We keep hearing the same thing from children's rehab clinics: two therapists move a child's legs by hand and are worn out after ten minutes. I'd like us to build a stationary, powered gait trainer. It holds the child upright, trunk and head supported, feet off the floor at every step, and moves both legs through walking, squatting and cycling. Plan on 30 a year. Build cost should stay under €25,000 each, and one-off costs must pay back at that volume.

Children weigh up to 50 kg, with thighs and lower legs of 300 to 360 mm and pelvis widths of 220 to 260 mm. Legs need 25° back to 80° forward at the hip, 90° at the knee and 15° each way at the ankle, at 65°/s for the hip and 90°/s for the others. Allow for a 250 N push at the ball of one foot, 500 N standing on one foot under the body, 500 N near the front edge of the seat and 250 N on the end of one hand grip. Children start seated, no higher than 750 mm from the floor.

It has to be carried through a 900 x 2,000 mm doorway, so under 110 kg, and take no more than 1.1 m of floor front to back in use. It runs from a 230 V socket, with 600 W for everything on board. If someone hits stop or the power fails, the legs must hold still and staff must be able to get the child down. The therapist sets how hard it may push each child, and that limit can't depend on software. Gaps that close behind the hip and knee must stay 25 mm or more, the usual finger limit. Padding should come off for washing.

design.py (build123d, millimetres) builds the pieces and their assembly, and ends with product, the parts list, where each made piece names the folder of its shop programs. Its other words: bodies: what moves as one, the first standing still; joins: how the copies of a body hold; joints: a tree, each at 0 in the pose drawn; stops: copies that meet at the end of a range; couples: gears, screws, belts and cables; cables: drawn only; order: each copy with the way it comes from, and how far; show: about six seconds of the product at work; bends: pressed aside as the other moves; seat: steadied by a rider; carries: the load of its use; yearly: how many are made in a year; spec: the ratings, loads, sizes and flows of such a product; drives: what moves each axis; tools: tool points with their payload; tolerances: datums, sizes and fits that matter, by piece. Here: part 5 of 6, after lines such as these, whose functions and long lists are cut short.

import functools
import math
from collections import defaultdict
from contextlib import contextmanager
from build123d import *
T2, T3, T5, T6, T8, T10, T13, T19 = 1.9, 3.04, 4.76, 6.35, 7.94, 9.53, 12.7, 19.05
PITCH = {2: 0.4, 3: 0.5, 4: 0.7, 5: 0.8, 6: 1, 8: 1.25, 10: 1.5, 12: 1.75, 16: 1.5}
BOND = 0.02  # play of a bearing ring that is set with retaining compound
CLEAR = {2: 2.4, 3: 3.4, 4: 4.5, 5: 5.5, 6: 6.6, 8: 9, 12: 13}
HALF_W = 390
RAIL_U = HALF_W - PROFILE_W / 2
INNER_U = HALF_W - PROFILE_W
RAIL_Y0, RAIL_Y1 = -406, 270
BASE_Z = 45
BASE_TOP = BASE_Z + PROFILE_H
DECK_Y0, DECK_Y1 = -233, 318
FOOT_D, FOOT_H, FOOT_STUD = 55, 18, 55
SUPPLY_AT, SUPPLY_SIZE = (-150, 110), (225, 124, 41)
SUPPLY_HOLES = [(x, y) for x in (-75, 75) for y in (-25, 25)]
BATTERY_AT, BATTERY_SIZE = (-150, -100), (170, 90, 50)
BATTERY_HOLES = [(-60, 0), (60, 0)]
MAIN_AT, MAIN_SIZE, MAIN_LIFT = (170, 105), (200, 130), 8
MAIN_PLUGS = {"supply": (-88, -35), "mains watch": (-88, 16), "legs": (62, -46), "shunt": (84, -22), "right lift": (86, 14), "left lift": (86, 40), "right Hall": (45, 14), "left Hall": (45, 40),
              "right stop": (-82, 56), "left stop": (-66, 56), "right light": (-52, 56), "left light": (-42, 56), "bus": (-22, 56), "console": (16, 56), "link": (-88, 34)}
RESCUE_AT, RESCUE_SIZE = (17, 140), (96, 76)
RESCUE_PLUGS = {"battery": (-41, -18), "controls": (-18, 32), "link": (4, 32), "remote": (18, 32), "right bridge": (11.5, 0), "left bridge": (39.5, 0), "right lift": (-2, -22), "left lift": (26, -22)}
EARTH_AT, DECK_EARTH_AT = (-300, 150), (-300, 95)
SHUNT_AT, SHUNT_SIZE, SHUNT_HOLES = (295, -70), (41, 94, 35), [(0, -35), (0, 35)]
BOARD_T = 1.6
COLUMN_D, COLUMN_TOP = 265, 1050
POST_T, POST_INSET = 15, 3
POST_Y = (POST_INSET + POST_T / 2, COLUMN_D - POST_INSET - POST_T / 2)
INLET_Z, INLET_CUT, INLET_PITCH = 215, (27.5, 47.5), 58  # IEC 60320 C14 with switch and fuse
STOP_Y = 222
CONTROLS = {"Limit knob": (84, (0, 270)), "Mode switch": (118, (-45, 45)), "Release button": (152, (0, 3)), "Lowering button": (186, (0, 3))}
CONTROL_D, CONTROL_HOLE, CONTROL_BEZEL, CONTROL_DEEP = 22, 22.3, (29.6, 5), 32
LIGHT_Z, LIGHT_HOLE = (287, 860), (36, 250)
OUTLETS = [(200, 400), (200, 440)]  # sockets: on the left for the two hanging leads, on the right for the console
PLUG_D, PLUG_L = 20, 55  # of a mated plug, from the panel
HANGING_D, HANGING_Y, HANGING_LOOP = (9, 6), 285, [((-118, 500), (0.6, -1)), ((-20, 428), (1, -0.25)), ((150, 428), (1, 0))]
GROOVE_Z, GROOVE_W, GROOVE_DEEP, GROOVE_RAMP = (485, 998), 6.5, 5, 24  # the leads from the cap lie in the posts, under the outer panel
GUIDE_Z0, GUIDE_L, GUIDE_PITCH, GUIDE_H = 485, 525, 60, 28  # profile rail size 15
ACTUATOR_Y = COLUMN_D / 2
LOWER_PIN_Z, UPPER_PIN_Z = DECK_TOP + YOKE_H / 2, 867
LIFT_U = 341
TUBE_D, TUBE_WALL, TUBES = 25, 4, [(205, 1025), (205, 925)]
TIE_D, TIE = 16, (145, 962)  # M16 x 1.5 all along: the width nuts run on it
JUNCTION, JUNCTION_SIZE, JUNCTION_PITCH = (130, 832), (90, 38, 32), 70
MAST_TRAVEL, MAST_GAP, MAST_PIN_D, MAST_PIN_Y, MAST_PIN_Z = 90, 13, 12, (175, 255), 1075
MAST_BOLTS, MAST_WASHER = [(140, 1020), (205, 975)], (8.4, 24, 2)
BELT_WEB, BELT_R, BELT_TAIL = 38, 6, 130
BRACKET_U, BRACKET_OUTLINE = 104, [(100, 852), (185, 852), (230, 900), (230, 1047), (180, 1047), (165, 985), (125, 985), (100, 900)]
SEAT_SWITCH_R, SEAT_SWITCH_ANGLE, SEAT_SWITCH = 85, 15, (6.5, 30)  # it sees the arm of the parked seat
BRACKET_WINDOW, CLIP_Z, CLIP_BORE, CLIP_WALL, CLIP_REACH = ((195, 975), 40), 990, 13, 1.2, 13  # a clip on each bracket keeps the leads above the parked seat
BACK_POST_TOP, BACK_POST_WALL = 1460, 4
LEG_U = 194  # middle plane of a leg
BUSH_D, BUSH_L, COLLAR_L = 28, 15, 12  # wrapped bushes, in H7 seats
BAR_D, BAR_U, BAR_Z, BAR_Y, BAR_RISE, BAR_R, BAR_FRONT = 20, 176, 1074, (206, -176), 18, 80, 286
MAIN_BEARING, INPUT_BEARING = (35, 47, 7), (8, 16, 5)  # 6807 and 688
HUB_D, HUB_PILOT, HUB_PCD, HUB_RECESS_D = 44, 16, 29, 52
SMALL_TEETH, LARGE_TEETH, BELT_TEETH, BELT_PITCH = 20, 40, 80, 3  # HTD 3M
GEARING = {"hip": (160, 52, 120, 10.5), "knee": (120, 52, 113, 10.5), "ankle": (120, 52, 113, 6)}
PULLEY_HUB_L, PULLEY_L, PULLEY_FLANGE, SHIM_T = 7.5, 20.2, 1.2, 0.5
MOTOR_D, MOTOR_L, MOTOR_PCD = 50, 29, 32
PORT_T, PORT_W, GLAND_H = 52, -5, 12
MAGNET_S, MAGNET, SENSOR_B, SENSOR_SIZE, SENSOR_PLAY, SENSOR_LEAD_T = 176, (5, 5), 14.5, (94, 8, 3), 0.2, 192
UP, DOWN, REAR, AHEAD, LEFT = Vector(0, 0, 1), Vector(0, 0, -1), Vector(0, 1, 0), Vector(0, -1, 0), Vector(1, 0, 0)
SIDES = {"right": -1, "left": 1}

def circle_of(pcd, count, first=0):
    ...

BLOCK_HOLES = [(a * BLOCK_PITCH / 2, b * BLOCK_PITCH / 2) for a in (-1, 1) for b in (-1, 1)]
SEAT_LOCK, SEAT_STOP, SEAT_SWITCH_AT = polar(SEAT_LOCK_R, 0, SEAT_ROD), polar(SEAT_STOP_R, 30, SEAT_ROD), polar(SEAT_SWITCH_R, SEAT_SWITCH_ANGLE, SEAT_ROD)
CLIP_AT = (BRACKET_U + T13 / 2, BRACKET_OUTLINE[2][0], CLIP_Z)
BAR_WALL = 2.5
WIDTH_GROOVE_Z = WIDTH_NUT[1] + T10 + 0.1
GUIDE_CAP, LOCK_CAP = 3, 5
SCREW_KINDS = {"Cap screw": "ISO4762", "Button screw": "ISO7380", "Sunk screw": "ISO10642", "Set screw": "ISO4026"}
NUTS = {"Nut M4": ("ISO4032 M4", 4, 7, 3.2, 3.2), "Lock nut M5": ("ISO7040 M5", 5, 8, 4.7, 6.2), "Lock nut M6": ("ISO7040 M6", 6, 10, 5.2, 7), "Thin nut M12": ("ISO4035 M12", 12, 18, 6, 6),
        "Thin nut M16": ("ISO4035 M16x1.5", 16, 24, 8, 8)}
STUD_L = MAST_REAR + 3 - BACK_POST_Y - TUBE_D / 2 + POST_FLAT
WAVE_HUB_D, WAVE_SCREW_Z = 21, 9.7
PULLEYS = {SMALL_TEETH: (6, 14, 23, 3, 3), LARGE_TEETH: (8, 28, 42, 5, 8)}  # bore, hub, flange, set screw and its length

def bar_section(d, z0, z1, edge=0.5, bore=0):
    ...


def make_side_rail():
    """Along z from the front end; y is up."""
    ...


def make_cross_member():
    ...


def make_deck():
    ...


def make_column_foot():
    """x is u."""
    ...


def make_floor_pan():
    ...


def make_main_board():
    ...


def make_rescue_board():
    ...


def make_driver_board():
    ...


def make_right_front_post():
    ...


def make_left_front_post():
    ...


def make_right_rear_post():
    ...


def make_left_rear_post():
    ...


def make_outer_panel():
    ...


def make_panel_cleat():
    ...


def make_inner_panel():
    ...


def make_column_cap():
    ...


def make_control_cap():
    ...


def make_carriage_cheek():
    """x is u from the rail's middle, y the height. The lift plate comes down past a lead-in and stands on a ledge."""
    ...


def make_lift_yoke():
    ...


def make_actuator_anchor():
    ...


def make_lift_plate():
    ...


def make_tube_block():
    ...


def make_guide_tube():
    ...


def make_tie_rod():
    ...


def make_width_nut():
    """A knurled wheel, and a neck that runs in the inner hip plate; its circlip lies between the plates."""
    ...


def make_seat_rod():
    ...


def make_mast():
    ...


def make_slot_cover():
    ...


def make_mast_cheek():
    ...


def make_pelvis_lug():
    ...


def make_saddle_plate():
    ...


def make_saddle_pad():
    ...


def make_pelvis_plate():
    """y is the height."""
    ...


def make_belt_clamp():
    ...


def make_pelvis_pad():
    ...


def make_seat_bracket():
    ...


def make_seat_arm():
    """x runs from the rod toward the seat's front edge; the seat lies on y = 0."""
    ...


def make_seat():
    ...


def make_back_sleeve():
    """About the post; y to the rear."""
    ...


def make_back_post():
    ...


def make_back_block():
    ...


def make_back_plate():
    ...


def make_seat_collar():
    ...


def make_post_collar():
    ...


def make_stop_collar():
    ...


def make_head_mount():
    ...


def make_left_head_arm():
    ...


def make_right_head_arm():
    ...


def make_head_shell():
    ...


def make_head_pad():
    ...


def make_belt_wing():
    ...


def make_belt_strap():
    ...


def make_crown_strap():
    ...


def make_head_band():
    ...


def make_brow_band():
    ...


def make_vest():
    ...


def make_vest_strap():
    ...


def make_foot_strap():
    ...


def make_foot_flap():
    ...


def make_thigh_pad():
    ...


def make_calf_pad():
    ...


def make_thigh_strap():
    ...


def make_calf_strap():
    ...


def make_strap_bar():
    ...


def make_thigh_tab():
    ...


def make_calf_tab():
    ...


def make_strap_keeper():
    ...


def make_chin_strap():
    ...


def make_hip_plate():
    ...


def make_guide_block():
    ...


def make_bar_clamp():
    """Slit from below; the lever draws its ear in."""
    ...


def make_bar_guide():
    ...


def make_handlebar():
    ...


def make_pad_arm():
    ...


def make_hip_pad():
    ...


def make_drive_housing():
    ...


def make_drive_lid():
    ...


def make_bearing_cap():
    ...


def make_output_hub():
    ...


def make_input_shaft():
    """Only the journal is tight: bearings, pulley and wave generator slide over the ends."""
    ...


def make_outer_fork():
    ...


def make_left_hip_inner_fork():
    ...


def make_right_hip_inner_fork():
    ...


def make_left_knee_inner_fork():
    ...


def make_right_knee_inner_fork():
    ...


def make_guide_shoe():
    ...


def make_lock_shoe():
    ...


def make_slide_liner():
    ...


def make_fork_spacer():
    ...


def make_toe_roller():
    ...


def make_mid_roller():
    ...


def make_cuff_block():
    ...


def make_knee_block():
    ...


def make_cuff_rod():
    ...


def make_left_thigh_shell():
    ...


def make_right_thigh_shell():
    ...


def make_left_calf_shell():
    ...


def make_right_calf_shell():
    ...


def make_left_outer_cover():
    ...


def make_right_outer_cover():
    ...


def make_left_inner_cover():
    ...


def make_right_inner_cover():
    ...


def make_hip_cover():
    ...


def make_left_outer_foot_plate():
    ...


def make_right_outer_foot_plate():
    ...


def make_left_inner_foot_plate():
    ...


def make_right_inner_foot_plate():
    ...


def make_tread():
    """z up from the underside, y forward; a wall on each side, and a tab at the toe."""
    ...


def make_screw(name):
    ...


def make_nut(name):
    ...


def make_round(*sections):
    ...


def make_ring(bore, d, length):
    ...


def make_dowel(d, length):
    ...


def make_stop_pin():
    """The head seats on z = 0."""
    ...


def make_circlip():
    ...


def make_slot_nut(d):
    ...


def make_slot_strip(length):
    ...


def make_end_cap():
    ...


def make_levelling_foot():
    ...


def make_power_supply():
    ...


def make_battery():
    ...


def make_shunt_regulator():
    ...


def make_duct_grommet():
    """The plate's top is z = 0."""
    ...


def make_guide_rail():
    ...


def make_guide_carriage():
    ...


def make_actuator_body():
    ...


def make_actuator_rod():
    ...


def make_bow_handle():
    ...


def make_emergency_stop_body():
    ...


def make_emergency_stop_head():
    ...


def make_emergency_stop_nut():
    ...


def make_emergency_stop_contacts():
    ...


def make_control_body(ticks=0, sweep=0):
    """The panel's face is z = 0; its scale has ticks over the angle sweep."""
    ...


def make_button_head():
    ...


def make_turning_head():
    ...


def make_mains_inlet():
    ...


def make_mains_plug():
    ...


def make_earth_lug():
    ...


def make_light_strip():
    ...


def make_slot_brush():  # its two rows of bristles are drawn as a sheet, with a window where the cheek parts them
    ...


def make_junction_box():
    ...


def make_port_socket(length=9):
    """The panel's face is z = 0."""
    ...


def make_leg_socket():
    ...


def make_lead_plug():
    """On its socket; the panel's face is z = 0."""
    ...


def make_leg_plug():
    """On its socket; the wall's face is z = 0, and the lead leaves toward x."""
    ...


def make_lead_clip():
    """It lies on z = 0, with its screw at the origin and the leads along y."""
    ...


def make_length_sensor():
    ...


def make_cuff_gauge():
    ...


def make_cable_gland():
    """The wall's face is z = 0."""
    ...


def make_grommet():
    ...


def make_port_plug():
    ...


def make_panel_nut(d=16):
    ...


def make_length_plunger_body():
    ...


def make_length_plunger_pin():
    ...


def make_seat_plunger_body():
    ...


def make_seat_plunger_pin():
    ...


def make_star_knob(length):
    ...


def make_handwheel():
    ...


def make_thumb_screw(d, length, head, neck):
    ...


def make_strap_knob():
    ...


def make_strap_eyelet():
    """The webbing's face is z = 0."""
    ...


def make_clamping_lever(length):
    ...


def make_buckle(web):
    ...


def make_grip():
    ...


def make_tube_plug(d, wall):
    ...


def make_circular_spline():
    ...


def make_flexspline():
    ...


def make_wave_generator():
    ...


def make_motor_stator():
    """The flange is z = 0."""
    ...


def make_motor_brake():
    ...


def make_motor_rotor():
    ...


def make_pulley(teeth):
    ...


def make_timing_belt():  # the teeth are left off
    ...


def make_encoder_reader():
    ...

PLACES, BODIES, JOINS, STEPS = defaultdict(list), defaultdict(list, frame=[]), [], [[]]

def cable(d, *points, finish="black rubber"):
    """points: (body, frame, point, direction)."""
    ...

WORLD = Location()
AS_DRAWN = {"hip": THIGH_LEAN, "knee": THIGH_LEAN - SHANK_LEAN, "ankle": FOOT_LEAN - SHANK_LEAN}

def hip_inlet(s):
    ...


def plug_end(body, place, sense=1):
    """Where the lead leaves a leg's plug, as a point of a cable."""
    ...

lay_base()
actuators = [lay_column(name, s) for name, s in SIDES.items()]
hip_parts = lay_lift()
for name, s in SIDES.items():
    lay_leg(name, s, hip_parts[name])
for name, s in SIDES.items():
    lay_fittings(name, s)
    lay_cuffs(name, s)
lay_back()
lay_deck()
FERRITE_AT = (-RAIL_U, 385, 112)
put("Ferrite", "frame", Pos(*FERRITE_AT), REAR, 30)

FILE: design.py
# Electrics
#   230 V, 3.5 A: cord, inlet with switch and fuse, sheathed lead, supply. The earth core ends on the stud of the floor pan; supply and deck have leads from there.
#   24 V, 25 A, in 4 mm2: supply, battery unit, main board. The unit blocks its input, and tells the controller when the mains fails: the walk ends, and its cells feed the lowering, for 10 minutes at most.
#     Its output is on only while the mode switch stands at run; at off and at rescue the main board is dead, and the cells go on charging.
#   24 V drive rail, 22 A: behind two relays in series, each with a channel of its own through both stop buttons. The controller reads both channels and the voltage behind each relay,
#     and doesn't start on a welded contact. The shunt regulator (27 V, 10 A) hangs on this rail, and burns what the drives feed back.
#   24 V brake line, 3 A fuse: six spring-applied brakes of 0.3 A, switched by their drivers. It and the rail's precharge (22 ohm, slow 375 mA fuse) are fed from behind the first relay, through a third
#     in the second channel. Either channel, and the controller, cuts both, so a stop or a loss of power holds every joint.
#   Legs: each has its own 15 A fuse and 1.5 mm2 pair, through the thick hanging lead (4 poles, 16 A each) and the junction box, then from driver to driver; every lead unplugs outside the drives.
#     The controller holds a leg to 11 A from the rail: one drive's peak at full speed, or all three at a quarter of it.
#   Limit line, 0 to 24 V: the limit knob is set for each child. A comparator on each driver trips at that share of its sealed current, without software; a broken line shuts the bridges off.
#     The gauges behind the thigh and shin cuffs give the controller the force on the child, and it stops both legs on a spasm.
#   Lift: two bridges, 5 A each, behind a 15 A fuse, then through the resting relays of the rescue board. It runs only with the legs braked, and only while the console's hold contact is closed.
#   24 V rescue, 12 A: straight from the cells to the rescue board, which has only fuses and relays. With the mode switch at rescue, and only while they are held, one button feeds the release line,
#     which opens all six brakes past the drivers' controllers, and the other puts both actuators on the cells, downward.
#   24 V control, 2 A fuse: relay coils, light strips (0.25 A each), console, limit knob, and the main board's 5 V. Each driver makes its own 5 V, 0.5 A, for controller, bus and sensors.
#   The thin hanging lead carries the CAN bus, the brake, release and limit lines and the seat switch; all but the last go on in the legs' leads. The ankles' onward power plugs stay empty.
#   Each joint's motor, brake, Hall sensors, encoder, gauge and length sensor end on the driver board in their own housing; the actuators' Hall sensors, the stop buttons and the light strips
#     on the main board; the actuators and the controls on the left column's cap on the rescue board.
#   The therapist's console plugs into the right column, and is left out. The cores of a sheathed lead are drawn as one
def lay_cables():
    on = lambda body: lambda p, way: (body, WORLD, p, way)
    fixed, lift = on("frame"), on("lift")
    pad_z, (mx, my), terminals = BASE_Z + MAIN_LIFT + BOARD_T, MAIN_AT, SUPPLY_AT[0] - SUPPLY_SIZE[0] / 2 + 8
    plug = lambda what, dx=0, dy=0, way=DOWN: fixed((mx + MAIN_PLUGS[what][0] + dx, my + MAIN_PLUGS[what][1] + dy, pad_z), way)
    rescue = lambda what, dx=0, dy=0, way=DOWN: fixed((RESCUE_AT[0] + RESCUE_PLUGS[what][0] + dx, RESCUE_AT[1] + RESCUE_PLUGS[what][1] + dy, pad_z), way)
    inlet = (-RAIL_U, COLUMN_D - POST_INSET, INLET_Z - 13.5)
    cable(7, fixed((inlet[0], inlet[1] + 38, inlet[2]), REAR), fixed((*FERRITE_AT[:2], FERRITE_AT[2] + 16), DOWN), fixed((*FERRITE_AT[:2], FERRITE_AT[2] - 16), DOWN), fixed((-RAIL_U + 10, 345, 12), (0.3, -0.8, -0.5)),
          fixed((-320, 320, 4), (1, -0.1, 0)), fixed((-150, 300, 4), LEFT))

    def way_down(s, y, z, r=19, low=123):
        """Through the duct and the rail's notch, round a bend of radius r."""
        u = INNER_U - 3 + r
        return [fixed((s * u, y, z), DOWN), fixed((s * u, y, low + r), DOWN), fixed((s * (u - r), y, low), LEFT * -s)]

    cable(4, fixed((inlet[0], inlet[1] - 26, INLET_Z), AHEAD), *way_down(-1, 218, 190), fixed((-300, 195, 112), (1, -1, -0.3)), fixed((terminals, 155, BASE_Z + 22), DOWN), finish="grey rubber")  # live and neutral
    cable(2.5, fixed((inlet[0] + 8, inlet[1] - 26, INLET_Z - 18), AHEAD), *way_down(-1, 223, 175)[1:], fixed((-310, 205, 105), (0.5, -0.3, -1)), fixed((EARTH_AT[0], EARTH_AT[1] + 17, BASE_Z + 2.8), AHEAD), finish="green rubber")
    cable(2.5, fixed((EARTH_AT[0] + 17, EARTH_AT[1], BASE_Z + 3.6), LEFT), fixed((-272, 148, 64), UP), fixed((-263, 144, 78), (1, -0.4, 0)), fixed((terminals, 140, BASE_Z + 22), DOWN), finish="green rubber")
    # The deck's earth lead lies in a loop on the pan, long enough for the deck to be laid down in front of the base
    slack = [((-332, 60), AHEAD), ((-332, -150), AHEAD), ((-302, -180), LEFT), ((-200, -180), LEFT), ((-188, -168), REAR), ((-200, -156), -LEFT), ((-282, -156), -LEFT), ((-312, -126), REAR), ((-312, -30), REAR)]
    cable(2.5, fixed((EARTH_AT[0], EARTH_AT[1] - 17, BASE_Z + 4.4), AHEAD), *[fixed((*p, BASE_Z + 2), way) for p, way in slack], fixed((-306, 30, 90), (0, 0.4, 1)),
          fixed((DECK_EARTH_AT[0], DECK_EARTH_AT[1] - 17, BASE_TOP - 2.8), REAR), finish="green rubber")
    battery = lambda end, dy: fixed((BATTERY_AT[0] + end * BATTERY_SIZE[0] / 2, BATTERY_AT[1] + dy, 70), LEFT)
    for k, colour in ((1, "red"), (-1, "black")):
        cable(4.2, fixed((terminals, 70 + 6 * k, BASE_Z + 22), UP), fixed((-262 - 4 * k, 35, 98), AHEAD), fixed((-268 - 4 * k, -60, 76), AHEAD), battery(-1, -5 * k), finish=f"{colour} rubber")
        cable(4.2, battery(1, 5 * k), fixed((25 - 4 * k, 0, 95), (1, 1, 0.1)), fixed((58, 62 + 4 * k, 100), (1, 0.5, 0)), plug("supply", dy=3.6 * k), finish=f"{colour} rubber")
        cable(2.4, battery(1, 18 + 2 * k), fixed((-30 - 2 * k, 0, 88), (0.1, 1, 0.1)), fixed((-25 - 2 * k, 90, 92), REAR), rescue("battery", dy=2.5 * k), finish=f"{colour} rubber")
    cable(3, battery(1, 38), fixed((-18, 10, 100), (0.2, 1, 0.1)), fixed((28, 140, 100), (0.3, 1, 0)), rescue("remote"))
    cable(3.5, rescue("link", way=UP), fixed((52, 156, 98), (1, -0.5, 0)), plug("link"))
    cable(3, battery(1, 30), fixed((0, 20, 95), (0.3, 1, 0.1)), fixed((55, 115, 95), (1, 0.4, 0)), plug("mains watch"))
    cable(7, plug("shunt", way=UP), fixed((275, 60, 105), (0.6, -1, 0)), fixed((SHUNT_AT[0], SHUNT_AT[1] + SHUNT_SIZE[1] / 2, 65), AHEAD))
    cable(5, fixed((T2 - INNER_U - 9, *OUTLETS[0]), -LEFT), fixed((-RAIL_U - 3, OUTLETS[0][0] + 8, OUTLETS[0][1] - 22), DOWN), *way_down(-1, 209, 250), fixed((-290, 209, 119), LEFT), fixed((0, 209, 115), LEFT), plug("console"))
    for name, s in SIDES.items():
        x, groove_u = s * RAIL_U, s * (HALF_W - GROOVE_DEEP / 2)
        home = lambda y, what, pin=0: [fixed((s * 290, y, 119), LEFT * -s), *[fixed((0, y, 115), LEFT)] * (s < 0), plug(f"{name} {what}", pin)]
        to_rescue = lambda y: [fixed((s * 290, y, 119), LEFT * -s), fixed((RESCUE_AT[0] + s * 90, y - 12, 119), (-s, -0.3, 0)), rescue(f"{name} lift")]
        cable(5, rescue(f"{name} bridge", way=UP), fixed((150, 128 + 12 * s, 108), LEFT), plug(f"{name} lift"))
        for d, z, y, end in ((5, 168, 187.5, to_rescue(187.5)), (2.5, 159, 192, home(192, "Hall"))):  # the actuator's motor and its Hall sensors
            cable(d, fixed((x, ACTUATOR_Y - 42 + (168 - z), LOWER_PIN_Z + 125), UP), fixed((x - s * 15, ACTUATOR_Y - 23, LOWER_PIN_Z + z), (-0.4 * s, 1, 0.3)), fixed((x - s * 19.5, ACTUATOR_Y + 5, LOWER_PIN_Z + z + 1), REAR),
                  *way_down(s, y, 260), *end)
        ramp = lambda end, k: fixed((groove_u, POST_Y[1] - POST_T / 2, end + k * GROOVE_RAMP / 2), (0, k * POST_T, -GROOVE_RAMP))
        cable(4, fixed((x + s * 5.8, STOP_Y + 6.7, COLUMN_TOP - 30.5), (s, 0.3, 0)), ramp(GROOVE_Z[1], 1), fixed((groove_u, POST_Y[1], GROOVE_Z[1] - 8), DOWN), fixed((groove_u, POST_Y[1], GROOVE_Z[0] + 8), DOWN),
              ramp(GROOVE_Z[0], -1), fixed((groove_u, 198, 360), (0, -0.1, -1)), *way_down(s, 196, 250), *home(196, "stop"))
        for k, colour in ((-1, "red"), (1, "black")):  # the light strip's two leads
            lead = [((s * (INNER_U - T2 - 1.5), 1.5 + 2 * k, LIGHT_Z[0]), DOWN), ((s * (INNER_U - T2 - 5), 24, 253 - k), (0, 1, -0.4)), ((s * INNER_U, LIGHT_HOLE[0], LIGHT_HOLE[1] - 0.8 * k), (s, 0.3, 0)),
                    ((x - s * 6, 50 + k, 262), (0, 0.3, 1)), ((x - s * 19.5, 100, 340 - k), REAR), ((x - s * 19.5, 150, 340 - k), REAR)]
            cable(1.3, *[fixed(*p) for p in lead], *way_down(s, 201 + k, 280), *home(201 + k, "light", 1.25 * k), finish=f"{colour} rubber")
    # The controls' lead, of seven cores, lies in the left front post
    ys, groove_u, low = [y for y, _ in CONTROLS.values()], HALF_W - GROOVE_DEEP / 2, COLUMN_TOP - CONTROL_DEEP + 6
    ramp = lambda end, k: fixed((groove_u, POST_Y[0] + POST_T / 2, end + k * GROOVE_RAMP / 2), (0, -k * POST_T, -GROOVE_RAMP))
    cable(4.6, fixed((RAIL_U + 6, ys[0] - 8, low), (0.3, -1, 0)), fixed((groove_u - 1, 40, low), AHEAD), ramp(GROOVE_Z[1], 1), fixed((groove_u, POST_Y[0], GROOVE_Z[1] - 8), DOWN),
          fixed((groove_u, POST_Y[0], GROOVE_Z[0] + 8), DOWN), ramp(GROOVE_Z[0], -1), fixed((groove_u, 100, 395), (0, 1, -0.6)), fixed((groove_u, 160, 350), (0, 1, -1)), *way_down(1, 196, 250, 24, 129.5),
          fixed((290, 196, 128), -LEFT), fixed((70, 190, 122), -LEFT), rescue("controls"))
    for a, b in zip(ys, ys[1:]):
        cable(3, fixed((RAIL_U, a + CONTROL_D / 2 - 1, low), REAR), fixed((RAIL_U, b - CONTROL_D / 2 + 1, low), REAR))
    box_y, box_u = JUNCTION[0] + JUNCTION_SIZE[0] / 2, LIFT_U - T10
    # The thin lead drops beside the seat, outside its width, before it crosses the machine with the thick one
    drops = ([((-255, 275, 790), (1, 0.3, -1)), ((-160, HANGING_Y, 595), (0.35, 0, -1))],
             [((-255, 225, 846), (1, 0.1, -0.1)), ((-198, 213, 811), (0.6, -0.15, -1)), ((-162, 176, 714), (0.1, -0.2, -1)), ((-158, 222, 578), (0.15, 0.65, -1))])
    for k, ((y, z), d, drop, what) in enumerate(zip(OUTLETS, HANGING_D, drops, ("legs", "bus"))):
        r, duct_y, plane = 3.2 * d + 1, 209 + 9 * k, HANGING_Y - k * sum(HANGING_D) / 2
        cable(d, fixed((INNER_U - T2 + 9, y, z), LEFT), fixed((INNER_U - T2 + 9 + r, y + 3, z - r), DOWN), *way_down(1, duct_y, 250, r), fixed((290, duct_y - 20, 112), (-1, -1 + 0.7 * k, -0.1)), plug(what))
        cable(d, lift((-box_u + 12 + 13 * k, box_y, JUNCTION[1] - 9 + 18 * k), REAR), *[lift(*p) for p in drop],
              *[lift((a, plane, b), (da, 0, db)) for (a, b), (da, db) in HANGING_LOOP], fixed((INNER_U - T2 - PLUG_L, y, z), LEFT))
    box = lambda dy, dz=0: lift((-box_u + JUNCTION_SIZE[2], JUNCTION[0] + dy, JUNCTION[1] + dz), LEFT)
    in_clip = lambda s, dz: lift((s * CLIP_AT[0], CLIP_AT[1] + CLIP_WALL + CLIP_BORE / 2, CLIP_Z - CLIP_REACH + dz), LEFT)
    # The left hip's lead and the seat switch's climb beside the column, and cross behind the right carrier
    climb = lambda dx, dz: [lift((-266 + dx, 154, 841 + dz), (0, 1, 0.25)), lift((-268 + dx, 252, 915 + dz), (0.1, 0.15, 1)), lift((-205, 250, 976 + dz), LEFT)]
    for name, s in SIDES.items():
        u, here = s * (LEG_U + PORT_W + 3), on(f"{name} carrier")
        run = [lift((-265, 174, 826), REAR), lift((-222, 226, 858), (1, 0, 1.1))] if s < 0 else [
            *climb(0, 0), in_clip(-1, 1.8), lift((0, 247, CLIP_Z - CLIP_REACH), LEFT), in_clip(1, 1.8), lift((149, 266, 925), (0.1, 0.3, -1)), lift((172, 240, 878), (0.4, -1, 0))]
        cable(9, box(-10 * s, -6 * (s < 0)), *run, here((u, 190, 889), AHEAD), plug_end(f"{name} carrier", hip_inlet(s), -1))
    switch = SEAT_SWITCH[1] + 0.3 - BRACKET_U - T13
    cable(3, box(-30, -8), *climb(8, -6), in_clip(-1, -4.6), lift((switch + 22, 236, 940), DOWN), lift((switch + 20, 218, 902), (-0.3, -1, -0.6)), lift((switch, *SEAT_SWITCH_AT), -LEFT))


lay_cables()


# ---------------------------------------------------------------- materials and finishes
def made(material, finish, *names, **more):
    return {n: {"folder": n.lower().replace(" ", "_"), "material": material, "finish": finish, **more} for n in names}


def bought(name, finish, material, grams, threads=(), **more):
    return {"bought": name, "finish": finish, "material": material, "grams": grams, **({"threads": list(threads)} if threads else {}), **more}


def thread(male, d, start, end, pitch=None):
    return {"male": male, "d": d, "pitch": pitch or PITCH[d], "from": list(start), "to": list(end)}


def stud(d, z0, z1, male=True):
    return [thread(male, d, (0, 0, z0), (0, 0, z1))]


def set_threads(d, bore, hub, z):
    return [thread(False, d, *[(x * across / 2, y * across / 2, z) for across in (bore, hub)]) for x, y in ((1, 0), (0, 1))]


ALUMINIUM, SHEET = "aluminium 6061-T6", "aluminium 5052-H32"
BLACK, BLUE, PADDING = "#141416 paint", "#1478d2 anodised aluminium", "#c9c4d6 fabric"
REDUCER = "strain wave reducer, cup component set 20, {} to 1, high torque, {} N m rated, {} peak"
MOTOR = "brushless flat motor 24 V 100 W, 0.22 N m, 4000 rpm, 12 A peak, Hall sensors, 50 x 29, with spring-applied holding brake 24 V 7 W, 0.4 N m"
ACTUATOR = "electric linear actuator 24 V 5 A, 1500 N, 16 mm/s, stroke 320, self-locking, push only (safety spline), Hall sensors and end switches"
GUIDE = "profile rail and carriages 15, standard, 525 long, 11.4 kN"
ENCODER = "magnetic encoder ring and reader 50, bore 44, absolute 17 bit, 5 V"
STOP_BUTTON = "emergency stop button 16 mm, 30 mm head, twist release, 2 NC"
CONNECTORS = {"Power": "4 poles, 60 V 16 A each, panel socket and plug", "Signal": "7 poles, 60 V 5 A, panel socket and plug", "Console": "5 poles, 60 V 5 A, panel socket"}
LENGTH_PLUNGER, SEAT_PLUNGER = "mini index plunger M8, pin 5, travel 6", "index plunger M12, pin 8, travel 6, with rest position"
LEG_CONNECTOR = "keyed circular connector M16 x 1.5, 2 poles 16 A and 5 poles 2 A, 60 V, panel socket with pigtails and 45 degree plug that can be set round"
PUSH_BUTTON = "push button 22 mm, momentary, 1 NO, 24 V 2 A, {}"
CONTROL_KINDS = {"Limit knob": ("potentiometer 22 mm, 2k2, 1 W, with scale and locking knob", "black"), "Mode switch": ("selector switch 22 mm, 3 positions, 2 NO, 24 V 2 A", "black"),
                 "Release button": (PUSH_BUTTON.format("blue"), "#2a5cd0"), "Lowering button": (PUSH_BUTTON.format("white"), "white")}
PIECES = {
    **made("aluminium 6063-T6", "aluminium", "Side rail", "Cross member"),
    **made(SHEET, "aluminium", "Deck", "Column foot", "Floor pan", "Outer panel", "Inner panel"),
    **made(SHEET, BLACK, "Column cap", "Control cap", "Saddle plate", "Slot cover", "Pelvis plate", "Back plate", "Head shell", "Pad arm", "Tread"),
    **made(ALUMINIUM, BLACK, "Right front post", "Left front post", "Right rear post", "Left rear post", "Lift plate", "Tube block", "Mast", "Mast cheek", "Pelvis lug", "Belt clamp", "Seat bracket", "Seat arm", "Back block", "Stop collar", "Seat collar", "Head mount", "Left head arm", "Right head arm", "Guide block"),
    **made(ALUMINIUM, "aluminium", "Carriage cheek", "Lift yoke", "Actuator anchor", "Panel cleat", "Drive lid", "Bearing cap"),
    **made(ALUMINIUM, "aluminium", "Hip housing", folder="drive_housing"),
    **made(ALUMINIUM, "#5c5650 anodised aluminium", "Link housing", folder="drive_housing"),
    **made(ALUMINIUM, "polished aluminium", "Hip plate", "Outer fork", "Left outer foot plate", "Right outer foot plate"),
    **made("aluminium 7075-T6", "polished aluminium", *[f"{side} {piece}" for side in ("Left", "Right") for piece in ("hip inner fork", "knee inner fork", "inner foot plate")]),
    **made(ALUMINIUM, BLUE, "Seat rod", "Back sleeve", "Post collar", "Bar clamp", "Bar guide", "Fork spacer", "Toe roller", "Mid roller", "Cuff block", "Knee block"),
    **made("steel C45", "chrome", "Guide tube"),
    **made("alloy steel 42CrMo4", "blackened steel", "Output hub", "Input shaft", "Cuff rod"),
    **made("alloy steel 42CrMo4", "nickel", "Handlebar"),
    **made("stainless steel 304", "stainless steel", "Back post", "Strap bar"),
    **made("brass C360", "brass", "Guide shoe", "Lock shoe"),
    **made("brass C360", "brass", "Width nut", threads=stud(TIE_D, 0, WIDTH_GROOVE_Z + 3.5, False)),
    **made("acetal (POM)", "white plastic", "Slide liner"),
    **made("ABS", "black plastic", "Seat"),
    **made("PA12", "#0c0c0e paint", "Left outer cover", "Right outer cover", "Left inner cover", "Right inner cover", "Hip cover"),
    **made("PA12", "black plastic", "Left thigh shell", "Right thigh shell", "Left calf shell", "Right calf shell"),
    **made("fabric", PADDING, "Pelvis pad", "Saddle pad", "Belt wing", "Head pad", "Vest", "Thigh pad", "Calf pad"),  # washable knitted spacer fabric; its bound edges are left off
    **made("foam", "#9aa6c4 plastic", "Hip pad"),  # closed-cell, so it is washed without a cover
    **made("fabric", "black fabric", "Vest strap", "Strap keeper", "Foot strap", "Foot flap", "Head band", "Brow band", "Crown strap", "Chin strap", "Thigh strap", "Calf strap", "Thigh tab", "Calf tab", "Belt strap"),
    **made("FR4", "green plastic", "Main board", "Rescue board", "Driver board"),
    **{n: {"bought": f"{SCREW_KINDS[n.rsplit(' M', 1)[0]]} M{n.rsplit(' M', 1)[1]}", **({"finish": "blackened steel"} if n.startswith(("Button screw M3", "Button screw M4x25")) else {})} for n in PLACES if n.rsplit(" M", 1)[0] in SCREW_KINDS},
    **{n: {"bought": sizes[0]} for n, sizes in NUTS.items()},
    **{n: {"bought": "ISO2338 " + n.split()[1]} for n in PLACES if n.startswith("Dowel")},
    **{f"Bearing 688 {part} ring": {"bought": "BEARING 688"} for part in ("inner", "outer")},
    **{f"Bearing 6807 {part} ring": bought("deep groove ball bearing 6807-2RS, 35 x 47 x 7", "bright steel", "bearing steel", g) for part, g in (("inner", 9), ("outer", 18))},
    **{f"Slot nut M{d}": bought(f"T-slot nut for profile, slot 8, M{d}, steel", "zinc steel", "steel", 11, stud(d, 1.2, -6.4, False)) for d in (5, 6)},
    **{f"{n} slot strip": bought("cover strip for slot 8, black, cut to length", "black plastic", "PP", g, flexible=True) for n, g in (("Short", 3), ("Long", 6), ("Cross", 10))},
    "End cap": bought("end cap for profile 45 x 90, black", "black plastic", "PA6-GF30", 18),
    "Levelling foot": bought("levelling foot, fixed base M12 x 55, base 55, 300 kg", "black plastic", "steel and PA6", 85, stud(12, FOOT_H, FOOT_H + FOOT_STUD)),
    "Power supply": bought("enclosed medical power supply 230 V to 24 V 600 W, 25 A, with fan and terminal cover, 225 x 124 x 41", "aluminium", "aluminium", 1100, [thread(False, 4, (*p, 0), (*p, 6)) for p in SUPPLY_HOLES]),
    "Battery": bought("DC uninterruptible supply 24 V 25 A with NiMH battery 3 Ah, charger, fuse, thermal cut-out, decoupled input, mains-fail contact, buffer timer, remote cut-off and a direct output of 15 A, 170 x 90 x 50", "black plastic", "ABS", 1400, [thread(False, 4, (*p, 0), (*p, 7)) for p in BATTERY_HOLES]),
    "Shunt regulator": bought("shunt regulator 27 V 10 A with brake resistor, 94 x 41 x 35", "aluminium", "aluminium", 90, [thread(False, 4, (*p, 0), (*p, 7)) for p in SHUNT_HOLES]),
    "Duct grommet": bought("rubber edge grommet for a 32 x 44 opening in 5 mm plate", "black rubber", "rubber", 2, flexible=True),
    "Slot brush": bought("self-adhesive brush seal, two rows, for a 16 mm slot, cut to length", "black plastic", "PA6", 14, flexible=True),
    "Post lock washer": bought("serrated lock washer M8, DIN 6798 A", "zinc steel", "spring steel", 0.8),
    "Large washer M4": bought("large or penny washer ISO7093 M4, 12 x 1, zinc steel", "zinc steel", "steel", 0.8),
    "Large washer M8": bought("large or penny washer ISO7093 M8, 24 x 2, zinc steel", "zinc steel", "steel", 6),
    "Cheek spacer": bought("aluminium spacer 6.6 x 14 x 13", "aluminium", "aluminium", 4),
    "Tie rod": bought("threaded rod M16 x 1.5, DIN 976, class 8.8, cut to length", "blackened steel", "steel", 940, stud(TIE_D, 0.5 - LIFT_U, LIFT_U - 0.5)),
    "Circlip": bought("external circlip DIN 471, 22 x 1.2", "blackened steel", "spring steel", 1.5, flexible=True),
    "Seat switch": bought("inductive proximity switch 6.5 x 30, 24 V, range 4 mm, with lead", "stainless steel", "stainless steel", 6),
    "Stop pin": bought("hardened rest pin with head, 8 m6, head 9 x 3.5", "ground steel", "bearing steel", 4.7),
    "Board spacer": bought("aluminium spacer 3.2 x 6 x 8", "aluminium", "aluminium", 0.5),
    "Guide rail": bought(GUIDE, "bright steel", "bearing steel", 760),
    "Guide carriage": bought(GUIDE, "bright steel", "bearing steel", 180, [thread(False, 4, (x, GUIDE_H, z), (x, GUIDE_H - 6, z)) for x, z in BLOCK_HOLES]),
    "Actuator body": bought(ACTUATOR, "aluminium", "aluminium", 1300),
    "Actuator rod": bought(ACTUATOR, "stainless steel", "stainless steel", 350),
    "Bow handle": bought("bow handle 140, black polyamide, for M6", "black plastic", "PA6-GF30", 90),
    "Stop button body": bought(STOP_BUTTON, "yellow plastic", "PA6", 5, [thread(True, 16, (0, 0, -9.5), (0, 0, -0.5), 1)]),
    "Stop button ring": bought(STOP_BUTTON, "grey plastic", "PA6", 1.5, [thread(False, 16, (0, 0, -5.9), (0, 0, -2), 1)]),
    "Stop button contacts": bought(STOP_BUTTON, "grey plastic", "PA6", 5),
    "Stop button head": bought(STOP_BUTTON, "#e03a1e plastic", "PA6", 6),
    "Panel nut": bought("panel nut M16 x 1.5", "zinc steel", "brass", 4, stud(16, 0, 4, False)),
    **{f"{n} body": bought(kind, "black plastic", "PA6", 14, [thread(True, CONTROL_D, (0, 0, -13), (0, 0, 0), 1.5)]) for n, (kind, _) in CONTROL_KINDS.items()},
    **{f"{n} head": bought(kind, f"{colour} plastic", "PA6", 3) for n, (kind, colour) in CONTROL_KINDS.items()},
    "Control nut": bought("panel nut M22 x 1.5", "black plastic", "PA6", 2, [thread(False, CONTROL_D, (0, 0, 0), (0, 0, 4), 1.5)]),
    "Mains inlet": bought("IEC appliance inlet with switch and fuse (5 A, slow) and insulating boot, C14, 10 A, 250 V, lugs at the ends", "black plastic", "PA6", 30),
    "Mains plug": bought("IEC C13 plug on a mains cord, 10 A, 250 V", "black plastic", "PVC", 30),
    "Earth lug": bought("crimp lug for the earth wire, M4, 1.5 mm2", "tinned copper", "copper", 1),
    "Earth lock washer": bought("serrated lock washer M4, DIN 6798 A", "zinc steel", "spring steel", 0.2),
    "Ferrite": bought("ferrite sleeve for a 7 mm cord", "black plastic", "ferrite", 25),
    "Light strip": bought("LED strip 24 V 6 W, blue, self-adhesive", "#2a3cff plastic", "silicone", 20),
    "Junction box": bought("junction box with terminals and five cord grips inside, for leads of 3 to 9 mm, 24 V 32 A, 90 x 38 x 32", "black plastic", "PA6", 90),
    **{f"{n} socket": bought(f"keyed circular connector M16 x 1.5, {kind}", "black plastic", "brass and PA6", 14, stud(16, 0, -9)) for n, kind in CONNECTORS.items()},
    **{f"{n} plug": bought(f"keyed circular connector M16 x 1.5, {CONNECTORS[n]}", "black plastic", "brass and PA6", 30) for n in ("Power", "Signal")},
    "Cable gland": bought("cable gland M16 x 1.5, low, for leads of 6 to 9 mm", "black plastic", "PA6", 4, stud(16, 0, -6)),
    "Leg socket": bought(LEG_CONNECTOR, "black plastic", "brass and PA6", 12, stud(16, 0, -6)),
    "Leg plug": bought(LEG_CONNECTOR, "black plastic", "brass and PA6", 20),
    "Lead clip": bought("P-clip for 13 mm, M4", "black plastic", "PA6", 1),
    "Grommet": bought("rubber grommet for an 8 mm hole in 2 mm sheet", "black rubber", "rubber", 1, flexible=True),
    "Port plug": bought("blanking plug M16 x 1.5", "black plastic", "PA6", 2, stud(16, 0, -7)),
    "Length plunger body": bought(LENGTH_PLUNGER, "zinc steel", "steel", 5, stud(8, 0, -LOCK_CAP)),
    "Length plunger pin": bought(LENGTH_PLUNGER, "stainless steel", "stainless steel", 9),
    "Seat plunger body": bought(SEAT_PLUNGER, "zinc steel", "steel", 12, stud(12, 0, -12)),
    "Seat plunger pin": bought(SEAT_PLUNGER, "black plastic", "steel", 16),
    "Star knob": bought("star knob 40, M8x20 stud, DIN 6336", "black plastic", "steel and PA6", 26, stud(8, 0, -20)),
    "Mast knob": bought("star knob 40, M8x25 stud, DIN 6336", "black plastic", "steel and PA6", 28, stud(8, 0, -25)),
    "Handwheel": bought("handwheel 86 with M8 stud, cut to length", "black plastic", "steel and PA6", 170, stud(8, 50 - STUD_L, -STUD_L)),
    "Cuff screw": bought("knob screw M5 x 8, head 16", "stainless steel", "stainless steel", 11, stud(5, 0, -8)),
    "Toe knob": bought("knob screw M4 x 8, head 16", "black plastic", "steel and PA6", 5, stud(4, 0, -8)),
    "Strap knob": bought("knob nut M6, head 18", "black plastic", "brass and PA6", 8, stud(6, 0, 15, False)),
    "Strap eyelet": bought("flanged spacer for M6, 9 x 2, flange 16", "stainless steel", "stainless steel", 2),
    "Clamping lever": bought("adjustable clamping lever M6 x 55, lever 63 mm", "black plastic", "zinc", 70, stud(6, -30, -55)),
    "Bar lever": bought("adjustable clamping lever M6 x 30, lever 63 mm", "black plastic", "steel and PA6", 35, stud(6, 0, -30)),
    "Belt buckle": bought("belt buckle for 38 mm webbing, side release, 1.2 kN", "black plastic", "acetal (POM)", 16),
    "Buckle": bought("belt buckle for 50 mm webbing, side release, 1.5 kN", "black plastic", "acetal (POM)", 28),
    "Small buckle": bought("belt buckle for 25 mm webbing, side release, 0.7 kN", "black plastic", "acetal (POM)", 8),
    "Grip": bought("foam grip 20 x 32 x 262", "black rubber", "foam", 25),
    "Post plug": bought("tube plug for 25 x 4 tube", "black plastic", "PE", 3),
    "Bar plug": bought("tube plug for 20 x 2.5 tube", "black plastic", "PE", 2),
    "Guide bush": bought("wrapped plain bush 25 x 28 x 15, PTFE lined", "bronze", "bronze", 14),
    "Shim ring": bought("shim ring 8 x 10.5 x 0.5", "bright steel", "steel", 0.2),
    **{f"{what.title()} {part}": bought(REDUCER.format(*gear), finish, "alloy steel", grams, threads) for what, gear in GEARING.items() for part, finish, grams, threads in (
        ("circular spline", "grey steel", 105, ()), ("flexspline", "bright steel", 50, ()), ("wave generator", "bright steel", 125, set_threads(3, 8, WAVE_HUB_D, WAVE_SCREW_Z)))},
    "Motor stator": bought(MOTOR, "black paint", "steel", 170, [thread(False, 3, (*p, 0), (*p, -6.5)) for p in circle_of(MOTOR_PCD, 3, 60)]),
    "Motor rotor": bought(MOTOR, "bright steel", "steel", 80),
    "Motor brake": bought(MOTOR, "zinc steel", "steel", 65),
    **{f"Pulley {n}": bought(f"timing pulley HTD 3M, {n} teeth, 9 mm belt, bore {p[0]}", "aluminium", "aluminium 6061", n * n / 38, set_threads(p[3], p[0], p[1], PULLEY_HUB_L / 2)) for n, p in PULLEYS.items()},
    "Timing belt": bought(f"timing belt round-tooth 3 mm, 9 wide, endless, {BELT_PITCH * BELT_TEETH} long, {BELT_TEETH} teeth", "black rubber", "rubber", 4.4, flexible=True),
    "Encoder ring": bought(ENCODER, "black steel", "steel", 12),
    "Encoder reader": bought(ENCODER, "black plastic", "PA6", 2),
    "Length sensor": bought("magnetic position sensor, absolute, 80 mm, 5 V, analogue output, 94 x 8 x 3, with lead", "black plastic", "PA6", 5),
    "Length magnet": bought("neodymium magnet 5 x 5", "nickel", "neodymium", 0.7),
    "Cuff gauge": bought("strain gauge sensor, full bridge, 1 kohm, 5 V, 12 x 8, sealed, with lead", "#c07828 plastic", "polyimide", 0.5),
}


def gait(phase):
    angles = ((25, 8, 2), (5, 10, 6), (-14, 32, -14), (22, 62, 2))[phase % 4]
    return {what: angle - drawn for (what, drawn), angle in zip(AS_DRAWN.items(), angles)}


def stride(phase):
    return {f"{name} {what}": value for name, s in SIDES.items() for what, value in gait(phase + 1 + s).items()}


def copies(name, shape):
    return [place * shape for place in PLACES[name]]


if __name__ == "__main__":
    assembly = Compound(children=[
        *copies("Floor pan", make_floor_pan()),  # Floor pan
        *copies("Side rail", make_side_rail()),  # Side rail
        *copies("Short slot strip", make_slot_strip(DECK_Y0 - RAIL_Y0)),  # Short slot strip
        *copies("Long slot strip", make_slot_strip(-RAIL_Y0)),  # Long slot strip
        *copies("Slot nut M5", make_slot_nut(5)),  # Slot nut M5
        *copies("Slot nut M6", make_slot_nut(6)),  # Slot nut M6
        *copies("End cap", make_end_cap()),  # End cap
        *copies("Cross member", make_cross_member()),  # Cross member
        *copies("Cross slot strip", make_slot_strip(2 * INNER_U)),  # Cross slot strip
        *copies("Power supply", make_power_supply()),  # Power supply
        *copies("Battery", make_battery()),  # Battery
        *copies("Shunt regulator", make_shunt_regulator()),  # Shunt regulator
        *copies("Earth lock washer", make_ring(4.3, 8, 0.5)),  # Earth lock washer
        *copies("Earth lug", make_earth_lug()),  # Earth lug
        *copies("Board spacer", make_ring(3.2, 6, MAIN_LIFT)),  # Board spacer
        *copies("Main board", make_main_board()),  # Main board
        *copies("Rescue board", make_rescue_board()),  # Rescue board
        *copies("Column foot", make_column_foot()),  # Column foot
        *copies("Duct grommet", make_duct_grommet()),  # Duct grommet
        *copies("Actuator anchor", make_actuator_anchor()),  # Actuator anchor
        *copies("Actuator body", make_actuator_body()),  # Actuator body
        *copies("Actuator rod", make_actuator_rod()),  # Actuator rod
        *copies("Lift yoke", make_lift_yoke()),  # Lift yoke
        *copies("Carriage cheek", make_carriage_cheek()),  # Carriage cheek
        *copies("Right front post", make_right_front_post()),  # Right front post
        *copies("Guide rail", make_guide_rail()),  # Guide rail
        *copies("Guide carriage", make_guide_carriage()),  # Guide carriage
        *copies("Right rear post", make_right_rear_post()),  # Right rear post
        *copies("Post lock washer", make_ring(8.4, 15, 0.8)),  # Post lock washer
        *copies("Bow handle", make_bow_handle()),  # Bow handle
        *copies("Column cap", make_column_cap()),  # Column cap
        *copies("Stop button body", make_emergency_stop_body()),  # Stop button body
        *copies("Stop button head", make_emergency_stop_head()),  # Stop button head
        *copies("Stop button ring", make_emergency_stop_nut()),  # Stop button ring
        *copies("Stop button contacts", make_emergency_stop_contacts()),  # Stop button contacts
        *copies("Mains inlet", make_mains_inlet()),  # Mains inlet
        *copies("Mains plug", make_mains_plug()),  # Mains plug
        *copies("Inner panel", make_inner_panel()),  # Inner panel
        *copies("Console socket", make_port_socket()),  # Console socket
        *copies("Port plug", make_port_plug()),  # Port plug
        *copies("Slot brush", make_slot_brush()),  # Slot brush
        *copies("Panel nut", make_panel_nut()),  # Panel nut
        *copies("Grommet", make_grommet()),  # Grommet
        *copies("Light strip", make_light_strip()),  # Light strip
        *copies("Outer panel", make_outer_panel()),  # Outer panel
        *copies("Panel cleat", make_panel_cleat()),  # Panel cleat
        *copies("Levelling foot", make_levelling_foot()),  # Levelling foot
        *copies("Left front post", make_left_front_post()),  # Left front post
        *copies("Left rear post", make_left_rear_post()),  # Left rear post
        *copies("Control cap", make_control_cap()),  # Control cap
        *copies("Limit knob body", make_control_body(10, 270)),  # Limit knob body
        *copies("Limit knob head", make_turning_head()),  # Limit knob head
        *copies("Mode switch body", make_control_body(3, 90)),  # Mode switch body
        *copies("Mode switch head", make_turning_head()),  # Mode switch head
        *copies("Release button body", make_control_body()),  # Release button body
        *copies("Release button head", make_button_head()),  # Release button head
        *copies("Lowering button body", make_control_body()),  # Lowering button body
        *copies("Lowering button head", make_button_head()),  # Lowering button head
        *copies("Control nut", make_panel_nut(CONTROL_D)),  # Control nut
        *copies("Power socket", make_port_socket()),  # Power socket
        *copies("Power plug", make_lead_plug()),  # Power plug
        *copies("Signal socket", make_port_socket()),  # Signal socket
        *copies("Signal plug", make_lead_plug()),  # Signal plug
        *copies("Guide tube", make_guide_tube()),  # Guide tube
        *copies("Mast cheek", make_mast_cheek()),  # Mast cheek
        *copies("Cheek spacer", make_ring(CLEAR[6], 14, MAST_GAP)),  # Cheek spacer
        *copies("Mast", make_mast()),  # Mast
        *copies("Slot cover", make_slot_cover()),  # Slot cover
        *copies("Pelvis lug", make_pelvis_lug()),  # Pelvis lug
        *copies("Large washer M8", make_ring(*MAST_WASHER)),  # Large washer M8
        *copies("Mast knob", make_star_knob(25)),  # Mast knob
        *copies("Tie rod", make_tie_rod()),  # Tie rod
        *copies("Seat bracket", make_seat_bracket()),  # Seat bracket
        *copies("Seat plunger body", make_seat_plunger_body()),  # Seat plunger body
        *copies("Seat plunger pin", make_seat_plunger_pin()),  # Seat plunger pin
        *copies("Seat switch", make_dowel(*SEAT_SWITCH)),  # Seat switch
        *copies("Seat rod", make_seat_rod()),  # Seat rod
        *copies("Seat arm", make_seat_arm()),  # Seat arm
        *copies("Seat collar", make_seat_collar()),  # Seat collar
        *copies("Stop collar", make_stop_collar()),  # Stop collar
        *copies("Hip housing", make_drive_housing()),  # Hip housing
        *copies("Output hub", make_output_hub()),  # Output hub
        *copies("Bearing 6807 inner ring", make_ring(MAIN_BEARING[0], 38.8, MAIN_BEARING[2])),  # Bearing 6807 inner ring
        *copies("Bearing 6807 outer ring", make_ring(38.9, *MAIN_BEARING[1:])),  # Bearing 6807 outer ring
        *copies("Encoder ring", make_ring(HUB_D + 0.04, 50, 4)),  # Encoder ring

        *copies("Encoder reader", make_encoder_reader()),  # Encoder reader
        *copies("Hip flexspline", make_flexspline()),  # Hip flexspline
        *copies("Hip circular spline", make_circular_spline()),  # Hip circular spline
        *copies("Bearing cap", make_bearing_cap()),  # Bearing cap
        *copies("Bearing 688 inner ring", make_ring(INPUT_BEARING[0], 10.6, INPUT_BEARING[2])),  # Bearing 688 inner ring
        *copies("Bearing 688 outer ring", make_ring(10.7, *INPUT_BEARING[1:])),  # Bearing 688 outer ring
        *copies("Input shaft", make_input_shaft()),  # Input shaft
        *copies("Hip wave generator", make_wave_generator()),  # Hip wave generator
        *copies("Large washer M4", make_ring(4.3, 12, 1)),  # Large washer M4
        *copies("Driver board", make_driver_board()),  # Driver board
        *copies("Cable gland", make_cable_gland()),  # Cable gland
        *copies("Leg socket", make_leg_socket()),  # Leg socket
        *copies("Leg plug", make_leg_plug()),  # Leg plug
        *copies("Length sensor", make_length_sensor()),  # Length sensor
        *copies("Length magnet", make_dowel(MAGNET[0] - 2 * BOND, MAGNET[1])),  # Length magnet
        *copies("Cuff gauge", make_cuff_gauge()),  # Cuff gauge
        *copies("Drive lid", make_drive_lid()),  # Drive lid
        *copies("Motor stator", make_motor_stator()),  # Motor stator
        *copies("Motor rotor", make_motor_rotor()),  # Motor rotor
        *copies("Motor brake", make_motor_brake()),  # Motor brake
        *copies("Hip plate", make_hip_plate()),  # Hip plate
        *copies("Guide block", make_guide_block()),  # Guide block
        *copies("Guide bush", make_ring(TUBE_D, BUSH_D + 0.04, BUSH_L)),  # Guide bush
        *copies("Width nut", make_width_nut()),  # Width nut
        *copies("Circlip", make_circlip()),  # Circlip
        *copies("Bar clamp", make_bar_clamp()),  # Bar clamp
        *copies("Bar guide", make_bar_guide()),  # Bar guide
        *copies("Star knob", make_star_knob(20)),  # Star knob
        *copies("Lift plate", make_lift_plate()),  # Lift plate
        *copies("Tube block", make_tube_block()),  # Tube block
        *copies("Junction box", make_junction_box()),  # Junction box
        *copies("Seat", make_seat()),  # Seat
        *copies("Lead clip", make_lead_clip()),  # Lead clip
        *copies("Right hip inner fork", make_right_hip_inner_fork()),  # Right hip inner fork
        *copies("Stop pin", make_stop_pin()),  # Stop pin
        *copies("Fork spacer", make_fork_spacer()),  # Fork spacer
        *copies("Outer fork", make_outer_fork()),  # Outer fork
        *copies("Shim ring", make_ring(8, 10.5, SHIM_T)),  # Shim ring
        *copies("Pulley 40", make_pulley(LARGE_TEETH)),  # Pulley 40
        *copies("Pulley 20", make_pulley(SMALL_TEETH)),  # Pulley 20
        *copies("Timing belt", make_timing_belt()),  # Timing belt
        *copies("Hip cover", make_hip_cover()),  # Hip cover
        *copies("Link housing", make_drive_housing()),  # Link housing
        *copies("Knee flexspline", make_flexspline()),  # Knee flexspline
        *copies("Knee circular spline", make_circular_spline()),  # Knee circular spline
        *copies("Knee wave generator", make_wave_generator()),  # Knee wave generator
        *copies("Slide liner", make_slide_liner()),  # Slide liner
        *copies("Guide shoe", make_guide_shoe()),  # Guide shoe
        *copies("Lock shoe", make_lock_shoe()),  # Lock shoe
        *copies("Length plunger body", make_length_plunger_body()),  # Length plunger body
        *copies("Length plunger pin", make_length_plunger_pin()),  # Length plunger pin
        *copies("Right knee inner fork", make_right_knee_inner_fork()),  # Right knee inner fork
        *copies("Knee block", make_knee_block()),  # Knee block
        *copies("Cuff block", make_cuff_block()),  # Cuff block
        *copies("Right outer cover", make_right_outer_cover()),  # Right outer cover
        *copies("Right inner cover", make_right_inner_cover()),  # Right inner cover
        *copies("Ankle flexspline", make_flexspline()),  # Ankle flexspline
        *copies("Ankle circular spline", make_circular_spline()),  # Ankle circular spline
        *copies("Ankle wave generator", make_wave_generator()),  # Ankle wave generator
        *copies("Right inner foot plate", make_right_inner_foot_plate()),  # Right inner foot plate
        *copies("Toe roller", make_toe_roller()),  # Toe roller
        *copies("Mid roller", make_mid_roller()),  # Mid roller
        *copies("Right outer foot plate", make_right_outer_foot_plate()),  # Right outer foot plate
        *copies("Tread", make_tread()),  # Tread
        *copies("Foot strap", make_foot_strap()),  # Foot strap
        *copies("Strap eyelet", make_strap_eyelet()),  # Strap eyelet
        *copies("Foot flap", make_foot_flap()),  # Foot flap
        *copies("Strap knob", make_strap_knob()),  # Strap knob
        *copies("Toe knob", make_thumb_screw(4, 8, 16, 6)),  # Toe knob
        *copies("Left hip inner fork", make_left_hip_inner_fork()),  # Left hip inner fork
        *copies("Left knee inner fork", make_left_knee_inner_fork()),  # Left knee inner fork
        *copies("Left outer cover", make_left_outer_cover()),  # Left outer cover
        *copies("Left inner cover", make_left_inner_cover()),  # Left inner cover
        *copies("Left inner foot plate", make_left_inner_foot_plate()),  # Left inner foot plate
        *copies("Left outer foot plate", make_left_outer_foot_plate()),  # Left outer foot plate
        *copies("Pad arm", make_pad_arm()),  # Pad arm
        *copies("Hip pad", make_hip_pad()),  # Hip pad
        *copies("Handlebar", make_handlebar()),  # Handlebar
        *copies("Bar lever", make_clamping_lever(30)),  # Bar lever
        *copies("Grip", make_grip()),  # Grip
        *copies("Bar plug", make_tube_plug(BAR_D, BAR_WALL)),  # Bar plug
        *copies("Right thigh shell", make_right_thigh_shell()),  # Right thigh shell
        *copies("Cuff rod", make_cuff_rod()),  # Cuff rod
        *copies("Thigh strap", make_thigh_strap()),  # Thigh strap
        *copies("Strap bar", make_strap_bar()),  # Strap bar
        *copies("Thigh tab", make_thigh_tab()),  # Thigh tab
        *copies("Thigh pad", make_thigh_pad()),  # Thigh pad
        *copies("Cuff screw", make_thumb_screw(5, 8, 16, 5)),  # Cuff screw
        *copies("Right calf shell", make_right_calf_shell()),  # Right calf shell
        *copies("Calf strap", make_calf_strap()),  # Calf strap
        *copies("Calf tab", make_calf_tab()),  # Calf tab
        *copies("Calf pad", make_calf_pad()),  # Calf pad
        *copies("Left thigh shell", make_left_thigh_shell()),  # Left thigh shell
        *copies("Left calf shell", make_left_calf_shell()),  # Left calf shell
        *copies("Pelvis plate", make_pelvis_plate()),  # Pelvis plate
        *copies("Belt strap", make_belt_strap()),  # Belt strap
        *copies("Belt clamp", make_belt_clamp()),  # Belt clamp
        *copies("Belt wing", make_belt_wing()),  # Belt wing
        *copies("Belt buckle", make_buckle(BELT_WEB)),  # Belt buckle
        *copies("Pelvis pad", make_pelvis_pad()),  # Pelvis pad
        *copies("Saddle plate", make_saddle_plate()),  # Saddle plate
        *copies("Saddle pad", make_saddle_pad()),  # Saddle pad
        *copies("Back sleeve", make_back_sleeve()),  # Back sleeve
        *copies("Back post", make_back_post()),  # Back post
        *copies("Handwheel", make_handwheel()),  # Handwheel
        *copies("Back block", make_back_block()),  # Back block
        *copies("Back plate", make_back_plate()),  # Back plate
        *copies("Vest", make_vest()),  # Vest
        *copies("Vest strap", make_vest_strap()),  # Vest strap
        *copies("Buckle", make_buckle(50)),  # Buckle
        *copies("Strap keeper", make_strap_keeper()),  # Strap keeper
        *copies("Post collar", make_post_collar()),  # Post collar
        *copies("Head mount", make_head_mount()),  # Head mount
        *copies("Post plug", make_tube_plug(TUBE_D, BACK_POST_WALL)),  # Post plug
        *copies("Right head arm", make_right_head_arm()),  # Right head arm
        *copies("Left head arm", make_left_head_arm()),  # Left head arm
        *copies("Clamping lever", make_clamping_lever(55)),  # Clamping lever
        *copies("Head shell", make_head_shell()),  # Head shell
        *copies("Head pad", make_head_pad()),  # Head pad
        *copies("Head band", make_head_band()),  # Head band
        *copies("Brow band", make_brow_band()),  # Brow band
        *copies("Crown strap", make_crown_strap()),  # Crown strap
        *copies("Chin strap", make_chin_strap()),  # Chin strap
        *copies("Small buckle", make_buckle(25)),  # Small buckle
        *copies("Deck", make_deck()),  # Deck
        *copies("Ferrite", make_round(bar_section(19, -16, 16, 2, 7))),  # Ferrite
        *copies("Button screw M3x8", make_screw("Button screw M3x8")),  # Button screw M3x8
        *copies("Button screw M3x10", make_screw("Button screw M3x10")),  # Button screw M3x10
        *copies("Button screw M4x8", make_screw("Button screw M4x8")),  # Button screw M4x8
        *copies("Button screw M4x10", make_screw("Button screw M4x10")),  # Button screw M4x10
        *copies("Button screw M4x16", make_screw("Button screw M4x16")),  # Button screw M4x16
        *copies("Button screw M4x25", make_screw("Button screw M4x25")),  # Button screw M4x25
        *copies("Button screw M4x35", make_screw("Button screw M4x35")),  # Button screw M4x35
        *copies("Button screw M5x10", make_screw("Button screw M5x10")),  # Button screw M5x10
        *copies("Button screw M5x12", make_screw("Button screw M5x12")),  # Button screw M5x12
        *copies("Button screw M5x16", make_screw("Button screw M5x16")),  # Button screw M5x16
        *copies("Button screw M5x20", make_screw("Button screw M5x20")),  # Button screw M5x20
        *copies("Button screw M5x60", make_screw("Button screw M5x60")),  # Button screw M5x60
        *copies("Button screw M6x16", make_screw("Button screw M6x16")),  # Button screw M6x16
        *copies("Button screw M6x20", make_screw("Button screw M6x20")),  # Button screw M6x20
        *copies("Button screw M6x25", make_screw("Button screw M6x25")),  # Button screw M6x25
        *copies("Button screw M6x30", make_screw("Button screw M6x30")),  # Button screw M6x30
        *copies("Button screw M8x25", make_screw("Button screw M8x25")),  # Button screw M8x25
        *copies("Cap screw M2x6", make_screw("Cap screw M2x6")),  # Cap screw M2x6
        *copies("Cap screw M3x6", make_screw("Cap screw M3x6")),  # Cap screw M3x6
        *copies("Cap screw M3x14", make_screw("Cap screw M3x14")),  # Cap screw M3x14
        *copies("Cap screw M4x18", make_screw("Cap screw M4x18")),  # Cap screw M4x18
        *copies("Cap screw M5x10", make_screw("Cap screw M5x10")),  # Cap screw M5x10
        *copies("Cap screw M6x16", make_screw("Cap screw M6x16")),  # Cap screw M6x16
        *copies("Cap screw M6x28", make_screw("Cap screw M6x28")),  # Cap screw M6x28
        *copies("Cap screw M6x40", make_screw("Cap screw M6x40")),  # Cap screw M6x40
        *copies("Cap screw M6x50", make_screw("Cap screw M6x50")),  # Cap screw M6x50
        *copies("Cap screw M8x120", make_screw("Cap screw M8x120")),  # Cap screw M8x120
        *copies("Dowel 4x12", make_dowel(4, 12)),  # Dowel 4x12
        *copies("Dowel 5x12", make_dowel(5, 12)),  # Dowel 5x12
        *copies("Dowel 5x24", make_dowel(5, 24)),  # Dowel 5x24
        *copies("Dowel 5x28", make_dowel(5, 28)),  # Dowel 5x28
        *copies("Dowel 6x16", make_dowel(6, 16)),  # Dowel 6x16
        *copies("Dowel 6x55", make_dowel(6, 55)),  # Dowel 6x55
        *copies("Dowel 8x20", make_dowel(8, 20)),  # Dowel 8x20
        *copies("Dowel 8x40", make_dowel(8, 40)),  # Dowel 8x40
        *copies("Dowel 8x65", make_dowel(8, 65)),  # Dowel 8x65
        *copies("Dowel 12x38", make_dowel(12, 38)),  # Dowel 12x38
        *copies("Lock nut M5", make_nut("Lock nut M5")),  # Lock nut M5
        *copies("Lock nut M6", make_nut("Lock nut M6")),  # Lock nut M6
        *copies("Nut M4", make_nut("Nut M4")),  # Nut M4
        *copies("Set screw M3x3", make_screw("Set screw M3x3")),  # Set screw M3x3
        *copies("Set screw M3x6", make_screw("Set screw M3x6")),  # Set screw M3x6
        *copies("Set screw M4x6", make_screw("Set screw M4x6")),  # Set screw M4x6
        *copies("Set screw M5x8", make_screw("Set screw M5x8")),  # Set screw M5x8
        *copies("Set screw M6x8", make_screw("Set screw M6x8")),  # Set screw M6x8
        *copies("Set screw M6x10", make_screw("Set screw M6x10")),  # Set screw M6x10
        *copies("Set screw M6x16", make_screw("Set screw M6x16")),  # Set screw M6x16
        *copies("Set screw M6x20", make_screw("Set screw M6x20")),  # Set screw M6x20
        *copies("Sunk screw M3x12", make_screw("Sunk screw M3x12")),  # Sunk screw M3x12
        *copies("Sunk screw M3x20", make_screw("Sunk screw M3x20")),  # Sunk screw M3x20
        *copies("Sunk screw M4x10", make_screw("Sunk screw M4x10")),  # Sunk screw M4x10
        *copies("Sunk screw M4x12", make_screw("Sunk screw M4x12")),  # Sunk screw M4x12
        *copies("Sunk screw M4x14", make_screw("Sunk screw M4x14")),  # Sunk screw M4x14
        *copies("Sunk screw M4x16", make_screw("Sunk screw M4x16")),  # Sunk screw M4x16
        *copies("Sunk screw M5x14", make_screw("Sunk screw M5x14")),  # Sunk screw M5x14
        *copies("Sunk screw M5x16", make_screw("Sunk screw M5x16")),  # Sunk screw M5x16
        *copies("Sunk screw M5x20", make_screw("Sunk screw M5x20")),  # Sunk screw M5x20
        *copies("Sunk screw M6x20", make_screw("Sunk screw M6x20")),  # Sunk screw M6x20
        *copies("Sunk screw M6x45", make_screw("Sunk screw M6x45")),  # Sunk screw M6x45
        *copies("Thin nut M12", make_nut("Thin nut M12")),  # Thin nut M12
        *copies("Thin nut M16", make_nut("Thin nut M16")),  # Thin nut M16
    ])
